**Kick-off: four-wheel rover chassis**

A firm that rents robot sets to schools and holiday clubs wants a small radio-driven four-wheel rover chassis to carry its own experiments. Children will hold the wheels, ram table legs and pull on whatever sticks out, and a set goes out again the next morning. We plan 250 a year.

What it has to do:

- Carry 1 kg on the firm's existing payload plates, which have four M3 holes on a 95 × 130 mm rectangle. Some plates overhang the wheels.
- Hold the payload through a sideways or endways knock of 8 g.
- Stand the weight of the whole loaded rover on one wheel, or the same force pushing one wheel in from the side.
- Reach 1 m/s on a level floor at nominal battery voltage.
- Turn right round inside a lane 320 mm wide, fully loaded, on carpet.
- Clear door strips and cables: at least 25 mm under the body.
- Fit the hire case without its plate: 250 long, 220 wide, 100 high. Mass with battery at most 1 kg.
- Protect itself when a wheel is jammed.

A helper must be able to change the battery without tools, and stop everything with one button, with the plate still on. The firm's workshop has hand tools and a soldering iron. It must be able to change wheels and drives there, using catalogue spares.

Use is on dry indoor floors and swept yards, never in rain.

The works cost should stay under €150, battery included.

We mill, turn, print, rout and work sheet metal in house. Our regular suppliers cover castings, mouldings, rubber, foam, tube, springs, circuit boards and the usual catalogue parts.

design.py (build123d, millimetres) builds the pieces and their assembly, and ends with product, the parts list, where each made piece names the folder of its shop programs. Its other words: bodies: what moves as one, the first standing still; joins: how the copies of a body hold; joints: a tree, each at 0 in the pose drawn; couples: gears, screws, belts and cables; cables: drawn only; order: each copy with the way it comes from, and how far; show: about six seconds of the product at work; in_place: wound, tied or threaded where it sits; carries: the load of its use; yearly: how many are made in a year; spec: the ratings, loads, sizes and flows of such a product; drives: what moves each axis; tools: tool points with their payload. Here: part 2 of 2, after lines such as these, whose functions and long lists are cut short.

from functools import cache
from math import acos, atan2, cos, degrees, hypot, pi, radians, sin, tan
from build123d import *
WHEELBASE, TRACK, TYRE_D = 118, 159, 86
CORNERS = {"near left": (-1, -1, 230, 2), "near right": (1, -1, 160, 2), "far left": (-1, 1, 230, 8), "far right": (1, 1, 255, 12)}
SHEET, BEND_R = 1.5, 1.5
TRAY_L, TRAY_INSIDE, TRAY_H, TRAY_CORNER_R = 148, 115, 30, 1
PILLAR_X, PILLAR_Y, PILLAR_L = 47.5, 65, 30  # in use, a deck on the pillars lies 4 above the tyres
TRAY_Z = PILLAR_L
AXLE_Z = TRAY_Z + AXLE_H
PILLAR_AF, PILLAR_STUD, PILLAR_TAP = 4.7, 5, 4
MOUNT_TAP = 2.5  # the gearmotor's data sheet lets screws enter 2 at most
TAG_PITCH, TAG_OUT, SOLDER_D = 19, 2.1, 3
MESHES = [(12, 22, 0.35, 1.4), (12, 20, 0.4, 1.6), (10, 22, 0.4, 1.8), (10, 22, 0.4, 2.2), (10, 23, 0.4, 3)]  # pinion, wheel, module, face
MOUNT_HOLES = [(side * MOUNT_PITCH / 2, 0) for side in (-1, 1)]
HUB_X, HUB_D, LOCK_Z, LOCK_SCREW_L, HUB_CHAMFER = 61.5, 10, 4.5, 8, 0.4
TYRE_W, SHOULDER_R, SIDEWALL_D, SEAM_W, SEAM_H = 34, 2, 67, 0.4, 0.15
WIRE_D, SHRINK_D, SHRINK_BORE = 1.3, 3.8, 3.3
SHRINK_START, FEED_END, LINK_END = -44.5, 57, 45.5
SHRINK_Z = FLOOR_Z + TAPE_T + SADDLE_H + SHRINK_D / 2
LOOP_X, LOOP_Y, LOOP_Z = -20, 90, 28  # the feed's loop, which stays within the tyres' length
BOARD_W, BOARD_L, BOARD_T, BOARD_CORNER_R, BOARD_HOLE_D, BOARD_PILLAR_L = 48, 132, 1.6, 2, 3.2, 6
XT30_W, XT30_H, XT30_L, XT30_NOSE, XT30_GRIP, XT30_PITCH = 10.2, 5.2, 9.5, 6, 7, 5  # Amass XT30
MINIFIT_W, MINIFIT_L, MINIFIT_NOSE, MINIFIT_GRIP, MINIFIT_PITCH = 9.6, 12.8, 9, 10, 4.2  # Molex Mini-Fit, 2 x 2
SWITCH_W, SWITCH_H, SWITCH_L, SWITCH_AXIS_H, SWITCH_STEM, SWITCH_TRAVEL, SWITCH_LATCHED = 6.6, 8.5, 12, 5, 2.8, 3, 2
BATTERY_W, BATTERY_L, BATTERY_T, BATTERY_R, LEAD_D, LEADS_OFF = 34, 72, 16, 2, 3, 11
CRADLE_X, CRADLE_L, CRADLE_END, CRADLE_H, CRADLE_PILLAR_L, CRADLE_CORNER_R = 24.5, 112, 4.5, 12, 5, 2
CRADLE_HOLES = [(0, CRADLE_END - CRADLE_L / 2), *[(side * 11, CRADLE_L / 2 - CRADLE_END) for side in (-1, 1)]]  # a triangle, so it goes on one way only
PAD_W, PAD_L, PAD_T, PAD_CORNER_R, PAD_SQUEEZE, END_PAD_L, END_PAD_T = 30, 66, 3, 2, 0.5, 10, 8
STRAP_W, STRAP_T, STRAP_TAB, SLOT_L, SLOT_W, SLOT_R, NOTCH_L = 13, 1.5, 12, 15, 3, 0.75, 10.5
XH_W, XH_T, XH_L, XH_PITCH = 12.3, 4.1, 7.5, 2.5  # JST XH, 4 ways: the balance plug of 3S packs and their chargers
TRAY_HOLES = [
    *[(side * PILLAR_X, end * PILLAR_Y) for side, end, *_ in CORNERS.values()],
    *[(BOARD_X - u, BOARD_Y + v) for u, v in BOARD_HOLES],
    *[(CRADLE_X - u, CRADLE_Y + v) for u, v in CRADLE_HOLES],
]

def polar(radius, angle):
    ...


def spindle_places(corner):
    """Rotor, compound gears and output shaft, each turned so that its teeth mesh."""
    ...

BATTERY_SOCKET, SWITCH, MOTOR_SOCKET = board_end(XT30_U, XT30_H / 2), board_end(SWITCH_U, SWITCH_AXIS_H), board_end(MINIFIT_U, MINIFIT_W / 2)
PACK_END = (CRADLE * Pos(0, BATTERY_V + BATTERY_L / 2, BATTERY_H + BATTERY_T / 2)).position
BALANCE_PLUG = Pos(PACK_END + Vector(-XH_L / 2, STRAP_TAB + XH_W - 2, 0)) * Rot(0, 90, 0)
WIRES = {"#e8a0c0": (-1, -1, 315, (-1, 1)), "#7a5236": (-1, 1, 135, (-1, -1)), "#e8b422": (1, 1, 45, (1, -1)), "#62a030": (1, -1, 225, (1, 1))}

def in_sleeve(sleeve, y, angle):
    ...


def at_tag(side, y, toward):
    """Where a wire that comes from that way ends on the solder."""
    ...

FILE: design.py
def near_end(sleeve, colour):
    """From the mouth of a sleeve to a tag of a near motor."""
    side, tag, angle, _ = WIRES[colour]
    x, y, z = in_sleeve(sleeve, SHRINK_START, angle)
    tag_y, crossing = -WHEELBASE / 2 + tag * TAG_PITCH / 2, sleeve != side
    if tag > 0:
        turn = tag_y - 2.5 + 1.4 * crossing * side
        way = [((x, turn + 1, z), (0, -1, 0)), ((x / 2 + side * 0.7, turn - 4, z + 4.4), (side * 0.2, 0, 1)), at_tag(side, tag_y, (-side * 0.8, -1, 0.5 - 0.4 * crossing))]
    else:
        low = z - 1 - 1.4 * (side > 0)
        way = [((x / 2 + side * 0.6, -WHEELBASE / 2 + 2, low), (side * 0.1, -1, 0)), ((side * (2.6 - 1.4 * crossing), tag_y - 1.5, low + 5.5), (0, -0.2, 1)), at_tag(side, tag_y, (-side * (0.1 + 0.5 * crossing), -0.3, -1))]
    return [((x, y, z), (0, -1, 0)), *way]


def backward(way):
    return [(point, -Vector(direction)) for point, direction in reversed(way)]


def link_wire(colour):
    """From a near motor through the link sleeve, with a half twist, to the far motor of the same side."""
    side, tag, angle, _ = WIRES[colour]
    twist = [(in_sleeve(1, SHRINK_START + (LINK_END - SHRINK_START) * k / 6, angle + 30 * k), (0, 1, 0)) for k in range(1, 7)]
    tag_y = WHEELBASE / 2 + tag * TAG_PITCH / 2
    if tag > 0:
        rise = [((side * 1.6 + 0.6, WHEELBASE / 2, AXLE_Z - 5.5 + side), (side * 0.1, 1, 0.5)), at_tag(side, tag_y, (-side * 0.3, -0.8, -0.6))]
    else:
        rise = [at_tag(side, tag_y, (0.3 - side * 0.3, 0, -1))]
    return backward(near_end(1, colour)) + twist + rise


def feed_wire(colour):
    """From a near motor through the feed sleeve, and round one short loop, to the motor plug."""
    _, _, angle, (column, row) = WIRES[colour]
    way = backward(near_end(-1, colour)) + [(in_sleeve(-1, y, angle), (0, 1, 0)) for y in (0, FEED_END)]
    out, up = polar(1.2 * WIRE_D, angle)
    way.append(((out - SHRINK_D / 2 - 1.5, TRAY_L / 2, SHRINK_Z + up), (0, 1, 0)))
    # The wires spread in the loop, so that they can change places before the plug
    out, up = polar(2 * WIRE_D, angle + 15)
    way.append(((LOOP_X, LOOP_Y + out, SHRINK_Z + up), (-1, 0, 0)))
    pin = (MOTOR_SOCKET * Pos(column * MINIFIT_PITCH / 2, row * MINIFIT_PITCH / 2, MINIFIT_GRIP)).position
    return way + [((pin.X, LOOP_Y + row * MINIFIT_PITCH / 2, LOOP_Z), (0, 0, -1)), (pin, (0, -1, 0))]


def battery_lead(pole):
    """From the end of the pack, round the strap's tab and the balance plug, to the XT30 plug."""
    start = PACK_END + Vector(LEADS_OFF - pole * LEAD_D * 0.6, 0, 0)
    end = (BATTERY_SOCKET * Pos(pole * XT30_PITCH / 2, 0, XT30_GRIP)).position
    radius = 4 * LEAD_D - pole * LEAD_D * 0.6
    back = end.Y + radius
    return [(start, (0, 1, 0)), ((start.X, end.Y, start.Z), (0, 1, 0)), ((start.X - radius, back, start.Z), (-1, 0, 0)), ((end.X + radius, back, (start.Z + end.Z) / 2), (-1, 0, 0.3)), (end, (0, -1, 0))]


def balance_wire(way):
    """From the pack's other corner to one of the four ways of the balance plug."""
    start = PACK_END + Vector(-LEADS_OFF - WIRE_D, 0, (1.5 - way) * 1.1 * WIRE_D)
    end = (BALANCE_PLUG * Pos((way - 1.5) * XH_PITCH, 0, 0)).position
    return [(start, (0, 1, 0)), ((start.X, end.Y - end.X + start.X, (start.Z + end.Z) / 2), (0, 1, 0)), (end, (1, 0, 0))]


def cable(d, finish, way):
    return {"d": d, "finish": finish, "through": [["frame", list(Vector(point)), list(Vector(direction).normalized())] for point, direction in way]}


# ---------------------------------------------------------------- product

GEARMOTOR = "gearmotor 25 x 52, 12 V 0.3 to 5.6 A, 290 rpm, with 34:1 spur gearbox"
PACK = "lithium polymer battery pack 3S 11.1 V 1000 mAh 25 C, with protection circuit and thermistor, and JST XH balance lead"
MAIN_SWITCH = "push-on push-off switch, right angle, 2 poles, 30 V 0.1 A, with red cap"
STAGES = ["Rotor shaft", "First gear", "Second gear", "Third gear", "Fourth gear", "Output shaft"]
# Part of the gearmotor: copies in one unit, material, finish, grams; 86 g in all
GEARMOTOR_PARTS = {
    "Gearbox front": (1, "zinc", "#8f9294 paint", 13.7), "Gearbox sleeve": (1, "zinc", "#999b9a paint", 5), "Gearbox back": (1, "zinc", "#8f9294 paint", 14.5),
    "Gearbox screw": (2, "steel", "zinc steel", 0.25), "Output bush": (1, "sintered bronze", "bronze", 0.9),
    "Gear pin A": (1, "steel", "steel", 0.25), "Gear pin B": (1, "steel", "steel", 0.25),
    "First gear": (1, "brass", "brass", 0.8), "Second gear": (1, "steel", "steel", 0.7), "Third gear": (1, "steel", "steel", 0.9), "Fourth gear": (1, "steel", "steel", 1.2),
    "Output shaft": (1, "steel", "steel", 3), "Shaft clip": (1, "spring steel", "blackened steel", 0.1),
    "Motor can": (1, "steel", "zinc steel", 16), "Can screw": (2, "steel", "zinc steel", 0.4),
    "Magnet": (2, "ferrite", "dark grey paint", 5), "End cap": (1, "steel", "zinc steel", 2.4), "Brush holder": (1, "PA6", "black plastic", 0.7),
    "Motor tag": (2, "brass", "tin", 0.15), "Brush": (2, "phosphor bronze", "copper", 0.1), "Rotor bush": (2, "sintered bronze", "bronze", 0.2),
    "Rotor shaft": (1, "steel", "steel", 1.4), "Rotor stack": (1, "steel", "steel", 8.5), "Rotor coil": (3, "copper", "copper", 1.1), "Commutator": (1, "copper", "copper", 0.4),
}


def names(piece, count):
    return [f"{piece}-{k + 1}" for k in range(count)]


def of_unit(n, *pieces):
    """The copies of these parts in the gearmotor of that number."""
    return [f"{piece}-{(n - 1) * GEARMOTOR_PARTS[piece][0] + k + 1}" for piece in pieces for k in range(GEARMOTOR_PARTS[piece][0])]


def thread(male, start, end):
    return {"male": male, "d": 3, "pitch": 0.5, "from": list(start), "to": list(end)}


def pillar_piece(length, grams):
    return {"bought": f"hexagon pillar M3 x {length}, male and female", "material": "brass", "finish": "brass", "grams": grams,
            "threads": [thread(True, (0, 0, 0), (0, 0, -PILLAR_STUD)), thread(False, (0, 0, length), (0, 0, length - PILLAR_TAP))]}


UNITS = list(enumerate(CORNERS, 1))
SWING_IN = 24
SPINDLE_NAMES = ["rotor", "first gear", "second gear", "third gear", "fourth gear", "wheel"]
pieces = {
    "Tray": {"folder": "tray", "material": "aluminium 5052-H32", "finish": "aluminium"},
    "Hub": {"folder": "hub", "material": "stainless steel 303", "finish": "stainless steel"},
    "Control board": {"folder": "control_board", "material": "FR4", "finish": "green plastic"},
    "Battery cradle": {"folder": "battery_cradle", "material": "aluminium 5052-H32", "finish": "aluminium"},
    "Battery pad": {"folder": "battery_pad", "material": "foam", "finish": "black foam"},
    "Side pad": {"folder": "side_pad", "material": "foam", "finish": "black foam"},
    "End pad": {"folder": "end_pad", "material": "foam", "finish": "black foam"},
    "Foam insert": {"folder": "foam_insert", "material": "foam", "finish": "yellow foam"},
    **{piece: {"bought": GEARMOTOR, "material": material, "finish": finish, "grams": grams} for piece, (_, material, finish, grams) in GEARMOTOR_PARTS.items()},
    "Rim": {"bought": "1/10 buggy dish rim, 2.2 inch x 30, 12 mm hexagon", "material": "PA6", "finish": "black plastic", "grams": 17},
    "Tyre": {"bought": "1/10 buggy pin tyre 86 x 34, for a 2.2 inch rim", "material": "rubber NR", "finish": "black rubber", "grams": 34},
    "Capacitor": {"bought": "ceramic capacitor 100 nF 50 V, axial, in heat-shrink", "finish": "black rubber", "grams": 0.2},
    "Motor screw": {"bought": "ISO7380 M3x4", "finish": "zinc steel"},
    "Motor washer": {"bought": "ISO7089 M3"},
    "Locking screw": {"bought": f"ISO4762 M4x{LOCK_SCREW_L}", "finish": "stainless steel"},
    "Wheel screw": {"bought": "ISO7380 M4x8", "finish": "zinc steel"},
    "Wheel washer": {"bought": "ISO7089 M4"},
    "Pillar": pillar_piece(PILLAR_L, 4.8),
    "Board pillar": pillar_piece(BOARD_PILLAR_L, 1),
    "Cradle pillar": pillar_piece(CRADLE_PILLAR_L, 0.9),
    "Pillar nut": {"bought": "ISO4032 M3"},
    "Board screw": {"bought": "ISO7380 M3x5", "finish": "zinc steel"},
    "Cradle screw": {"bought": "ISO7380 M3x5", "finish": "zinc steel"},
    "Tie base": {"bought": "self-adhesive cable tie base 19 x 19", "material": "PA6", "finish": "black plastic", "grams": 0.6},
    "Base tape": {"bought": "self-adhesive cable tie base 19 x 19", "material": "foam", "finish": "white foam", "grams": 0.05},
    "Cable tie": {"bought": "cable tie 2.5 x 100, trimmed", "material": "PA6", "finish": "#dcdcd4 plastic", "grams": 0.15, "flexible": True},
    "Feed sleeve": {"bought": "heat-shrink tube 5 mm", "material": "rubber", "finish": "#2b2929 rubber", "grams": 0.4},
    "Link sleeve": {"bought": "heat-shrink tube 5 mm, short", "material": "rubber", "finish": "#2b2929 rubber", "grams": 0.35},
    "Battery": {"bought": PACK, "finish": "#2050a8 plastic", "grams": 85},
    "Balance plug": {"bought": PACK, "material": "PA6", "finish": "white plastic", "grams": 0.4},
    "Battery strap": {"bought": "hook-and-loop strap 13 x 220, double-sided", "material": "fabric", "finish": "black fabric", "grams": 1.5, "flexible": True},
    "Switch body": {"bought": MAIN_SWITCH, "material": "PA6", "finish": "black plastic", "grams": 1},
    "Switch button": {"bought": MAIN_SWITCH, "material": "ABS", "finish": "red plastic", "grams": 0.6},
    "Battery socket": {"bought": "XT30PW-M connector, 15 A, 30 A peak", "material": "PA6", "finish": "yellow plastic", "grams": 1.5},
    "Battery plug": {"bought": "XT30U-F plug, 15 A, 30 A peak", "material": "PA6", "finish": "yellow plastic", "grams": 1},
    "Motor socket": {"bought": "Mini-Fit Plus header 2 x 2, right angle, 9 A", "material": "PA6", "finish": "white plastic", "grams": 2},
    "Motor plug": {"bought": "Mini-Fit Plus plug 2 x 2, 9 A with contacts for 20 AWG", "material": "PA6", "finish": "white plastic", "grams": 2},
}
pieces["Gearbox front"]["threads"] = [thread(False, (*hole, 0), (*hole, -MOUNT_TAP)) for hole in MOUNT_HOLES]

bodies, couples, drives, fit_motors, fit_wheels = {"frame": ["Tray-1"], "switch button": ["Switch button-1"]}, [], [], [], []
joints = [{"name": "main switch", "type": "slide", "on": "frame", "moves": "switch button", "at": list(SWITCH.position), "axis": [0, -1, 0],
           "range": [0, SWITCH_TRAVEL], "holds_by": ["Switch body-1", "Switch button-1"]}]
# Every thread also gets a drop of medium threadlocker, which is not listed as a join
joins = [
    *[[f"Base tape-{k}", "Tray-1", "glue"] for k in (1, 2)],
    *[[f"Cable tie-{k}", other, "tie"] for k in (1, 2) for other in (f"Tie base-{k}", "Feed sleeve-1", "Link sleeve-1")],
    ["Battery socket-1", "Control board-1", "solder"],
    ["Motor socket-1", "Control board-1", "solder"],
    ["Battery plug-1", "Battery socket-1", "press"],  # pushed on by hand, and held by its sprung contacts
    ["Motor plug-1", "Motor socket-1", "snap"],
    ["Switch body-1", "Control board-1", "solder"],
    *[[pad, "Battery cradle-1", "glue"] for pad in ("Battery pad-1", "Side pad-1", "Side pad-2", "End pad-1")],
    *[["Battery strap-1", other, "tie"] for other in ("Battery cradle-1", "Battery-1")],
]
for n, corner in UNITS:
    side, places = CORNERS[corner][0], spindle_places(corner)
    outward = [side, 0, 0]
    spindles = [f"{corner} {name}" for name in SPINDLE_NAMES]
    for body, piece, place in zip(spindles, STAGES, places):
        bodies[body] = of_unit(n, piece)
        joints.append({"name": body, "type": "hinge", "on": "frame", "moves": body, "at": list(place.position), "axis": [1, 0, 0]})
    bodies[spindles[0]] += of_unit(n, "Rotor stack", "Rotor coil", "Commutator")
    foams = [f"Foam insert-{2 * n - 1}", f"Foam insert-{2 * n}"]
    bodies[spindles[-1]] += foams + [f"{piece}-{n}" for piece in ("Shaft clip", "Hub", "Locking screw", "Rim", "Tyre", "Wheel washer", "Wheel screw")]
    for k, (pinion, wheel, *_) in reversed(list(enumerate(MESHES))):
        couples.append({"follows": spindles[k], "drive": spindles[k + 1], "ratio": -wheel / pinion, "between": of_unit(n, STAGES[k], STAGES[k + 1])})
    # At 12 V, from a charged pack: 290 rpm unloaded, and the rated torque at a quarter of the stall current.
    # The side's 6.5 A give one wheel the peak torque, or both wheels 0.46 N m at once; the tyres slip at about 0.2.
    drives.append({"joint": spindles[-1], "by": of_unit(n, "Motor can", "Rotor stack"), "rated": 0.17, "peak": 0.83, "speed": 1740, "brake": False})
    joins += [[f"Tyre-{n}", f"Rim-{n}", "glue"], *[[f"Capacitor-{n}", tag, "solder"] for tag in of_unit(n, "Motor tag")]]
    # The opposed motor leaves no room for a straight push: the shaft goes in slanting, and the motor swings down
    run, rise = polar(10, SWING_IN)
    fit_motors += [
        {"group": f"{corner} drive", "steps": [{"put": of_unit(n, *GEARMOTOR_PARTS)}, {"put": [f"Capacitor-{n}"], "from": [0, 0, -1], "travel": 15}]},
        {"put": [f"@{corner} drive"], "path": [[-side * run, 0, rise], [0, 0, 40]],
         "turn": {"at": [side * (TRAY_INSIDE / 2 + SHEET - 0.2), places[0].position.Y, TRAY_Z + TRAY_H], "axis": [0, 1, 0], "angle": side * SWING_IN}},
        {"put": [f"Motor washer-{2 * n - 1}", f"Motor washer-{2 * n}"], "from": outward, "travel": 15},
        # They enter the 2 mm that the data sheet allows, and are tightened to 0.5 N m: 0.8 kN, on threads that strip at 2.3
        {"put": [f"Motor screw-{2 * n - 1}", f"Motor screw-{2 * n}"], "from": outward, "travel": 15},
    ]
    fit_wheels += [
        {"put": [f"Hub-{n}"], "from": outward, "travel": 15},
        {"put": [f"Locking screw-{n}"], "from": list(Plane(places[-1]).x_dir), "travel": 8},
        {"group": f"{corner} tyre", "steps": [{"put": [f"Tyre-{n}"]}, *[{"put": [copy], "from": outward, "travel": 35} for copy in (*foams, f"Rim-{n}")]]},
        {"put": [f"@{corner} tyre"], "from": outward, "travel": 30},
        {"put": [f"Wheel washer-{n}"], "from": outward, "travel": 20},
        {"put": [f"Wheel screw-{n}"], "from": outward, "travel": 25},
    ]

ABOVE, BELOW = {"from": [0, 0, 1], "travel": 40}, {"from": [0, 0, -1], "travel": 40}
WHEELS = [f"{corner} wheel" for corner in CORNERS]
product = {
    "name": "Four-wheel rover chassis",
    "yearly": 250,
    "pieces": pieces,
    "bodies": bodies,
    "joins": joins,
    "joints": joints,
    "couples": couples,
    "drives": drives,
    "tools": [{"on": "Tray-1", "at": [0, 0, TRAY_Z - PILLAR_L], "payload_kg": 1}],
    "carries": [{"on": ["Tray-1"], "newtons": 10}],
    # Battery rail: 11.1 V from the 3S pack (25 A), 14.3 A at most; two 16 AWG leads and the XT30 (15 A) to the board; a 15 A fuse against shorts, then the power transistor.
    #   The main switch is the stop: its red button stands 11 out of the tray's far end, and through that transistor it cuts both bridges and both converters.
    #   The pack's own protection circuit reads its thermistor and its cells. It slides out under the deck, and is charged off the rover through its XT30 and balance plugs.
    # Logic rail: 3.3 V, 0.5 A, from converter U5 to the radio controller, which is programmed through the USB-C socket at the near end; TVS array U7 guards its data lines.
    # Payload rail: 5 V, 2 A, from converter U4 to the keyed socket at the near end, which also has the controller's serial port and I2C bus.
    # Left motors, in parallel: driver U2 (DRV8701, with dead time and a trip for shorts) and four 35 A transistors; pins 2 and 4 of the motor plug, brown and pink; 2.8 A running, chopped at 6.5 A.
    # Right motors, in parallel: driver U1, the same; pins 1 and 3 of the motor plug, yellow and green; 2.8 A running, chopped at 6.5 A.
    #   Reversed at full speed, a side brakes itself with 9 A for a tenth of a second; these circulate in the bridge, and don't pass the pack.
    #   Stall trip, without any program: over 3.3 A on a side for 0.4 s, at any throttle, latches both drivers off until the main switch is pressed off and on.
    #   The drivers are off unless the controller holds them on; its program, which is no part of this design, lets go when the radio link drops.
    # Four feed wires (20 AWG, thin-wall ETFE) run from the plug (9 A) to the near motors, and four link wires from there to the far motors; 6.5 A held in all four would warm the sleeve by 25 K.
    # Sensors: a shunt under each bridge, amplified by its driver to 0.3 V for each ampere, and the battery divider, all on the board. There is no brake or encoder.
    "cables": [
        *[cable(WIRE_D, f"{colour} plastic", wire(colour)) for wire in (feed_wire, link_wire) for colour in WIRES],
        cable(LEAD_D, "red rubber", battery_lead(1)),
        cable(LEAD_D, "black rubber", battery_lead(-1)),
        *[cable(WIRE_D, f"{colour} rubber", balance_wire(way)) for way, colour in enumerate(("black", "blue", "yellow", "red"))],
    ],
    "order": [
        {"put": ["Tray-1"]},
        {"put": names("Pillar", 4) + names("Board pillar", 4) + names("Cradle pillar", len(CRADLE_HOLES)), **BELOW},
        {"put": names("Pillar nut", len(TRAY_HOLES)), **ABOVE},
        *[{"put": [f"Base tape-{k}", f"Tie base-{k}"], **ABOVE} for k in (1, 2)],
        {"put": ["Feed sleeve-1"], **ABOVE},
        {"put": ["Link sleeve-1"], **ABOVE},
        {"put": names("Cable tie", 2), "in_place": "tied"},
        *fit_motors,  # the wires, which lie in the sleeves already, are then soldered to the tags
        {"group": "controller", "steps": [{"put": ["Control board-1"]}, {"put": ["Battery socket-1", "Motor socket-1"], **BELOW}, {"put": ["Switch body-1", "Switch button-1"], **BELOW}]},
        {"put": ["@controller"], **BELOW},
        {"put": names("Board screw", 4), **BELOW},
        {"group": "cradle", "steps": [{"put": ["Battery cradle-1"]}, {"put": ["Battery pad-1", "End pad-1"], **BELOW}, {"put": names("Side pad", 2), **BELOW}]},
        {"put": ["@cradle"], **BELOW},
        {"put": names("Cradle screw", len(CRADLE_HOLES)), **BELOW},
        {"put": ["Motor plug-1"], "from": [0, 1, 0], "travel": 20},
        {"put": ["Battery-1", "Balance plug-1"], "path": [[0, 0, -PAD_SQUEEZE], [0, BATTERY_L + 2 * NOTCH_L, 0]]},  # as the user changes it, with the deck on
        {"put": ["Battery strap-1"], "in_place": "tied"},
        {"put": ["Battery plug-1"], "from": [0, 1, 0], "travel": 12},
        *fit_wheels,
    ],
    "show": [
        {"move": {"main switch": SWITCH_TRAVEL}, "seconds": 0.3},
        {"move": {"main switch": SWITCH_LATCHED}, "seconds": 0.2},
        {"move": {wheel: 360 for wheel in WHEELS}, "seconds": 1.7},
        {"move": {wheel: 0 for wheel in WHEELS}, "seconds": 1.7},
        {"move": {wheel: 360 * side for wheel, (side, *_) in zip(WHEELS, CORNERS.values())}, "seconds": 1.7},
        {"move": {"main switch": SWITCH_TRAVEL}, "seconds": 0.2},
        {"move": {"main switch": 0}, "seconds": 0.2},
    ],
    "spec": {
        "grams": 900,  # an estimate: 700 for the rolling base, and 200 for battery, board and their fixings
        "size": [TRACK + TYRE_W, None, AXLE_Z + TYRE_D / 2],
        "volts": 11.1,
        "loads": [
            {"on": "Tyre-1", "newtons": 20, "way": [0, 0, -1]},  # the whole loaded rover on one wheel
            {"on": "Tyre-2", "newtons": 20, "way": [-1, 0, 0]},  # and the same from the side
            {"on": "Pillar-1", "newtons": 20, "way": [0, 1, 0], "at": [-PILLAR_X, -PILLAR_Y, TRAY_Z - PILLAR_L]},  # the payload's thrust on each pillar in a knock of 8 g
        ],
    },
}
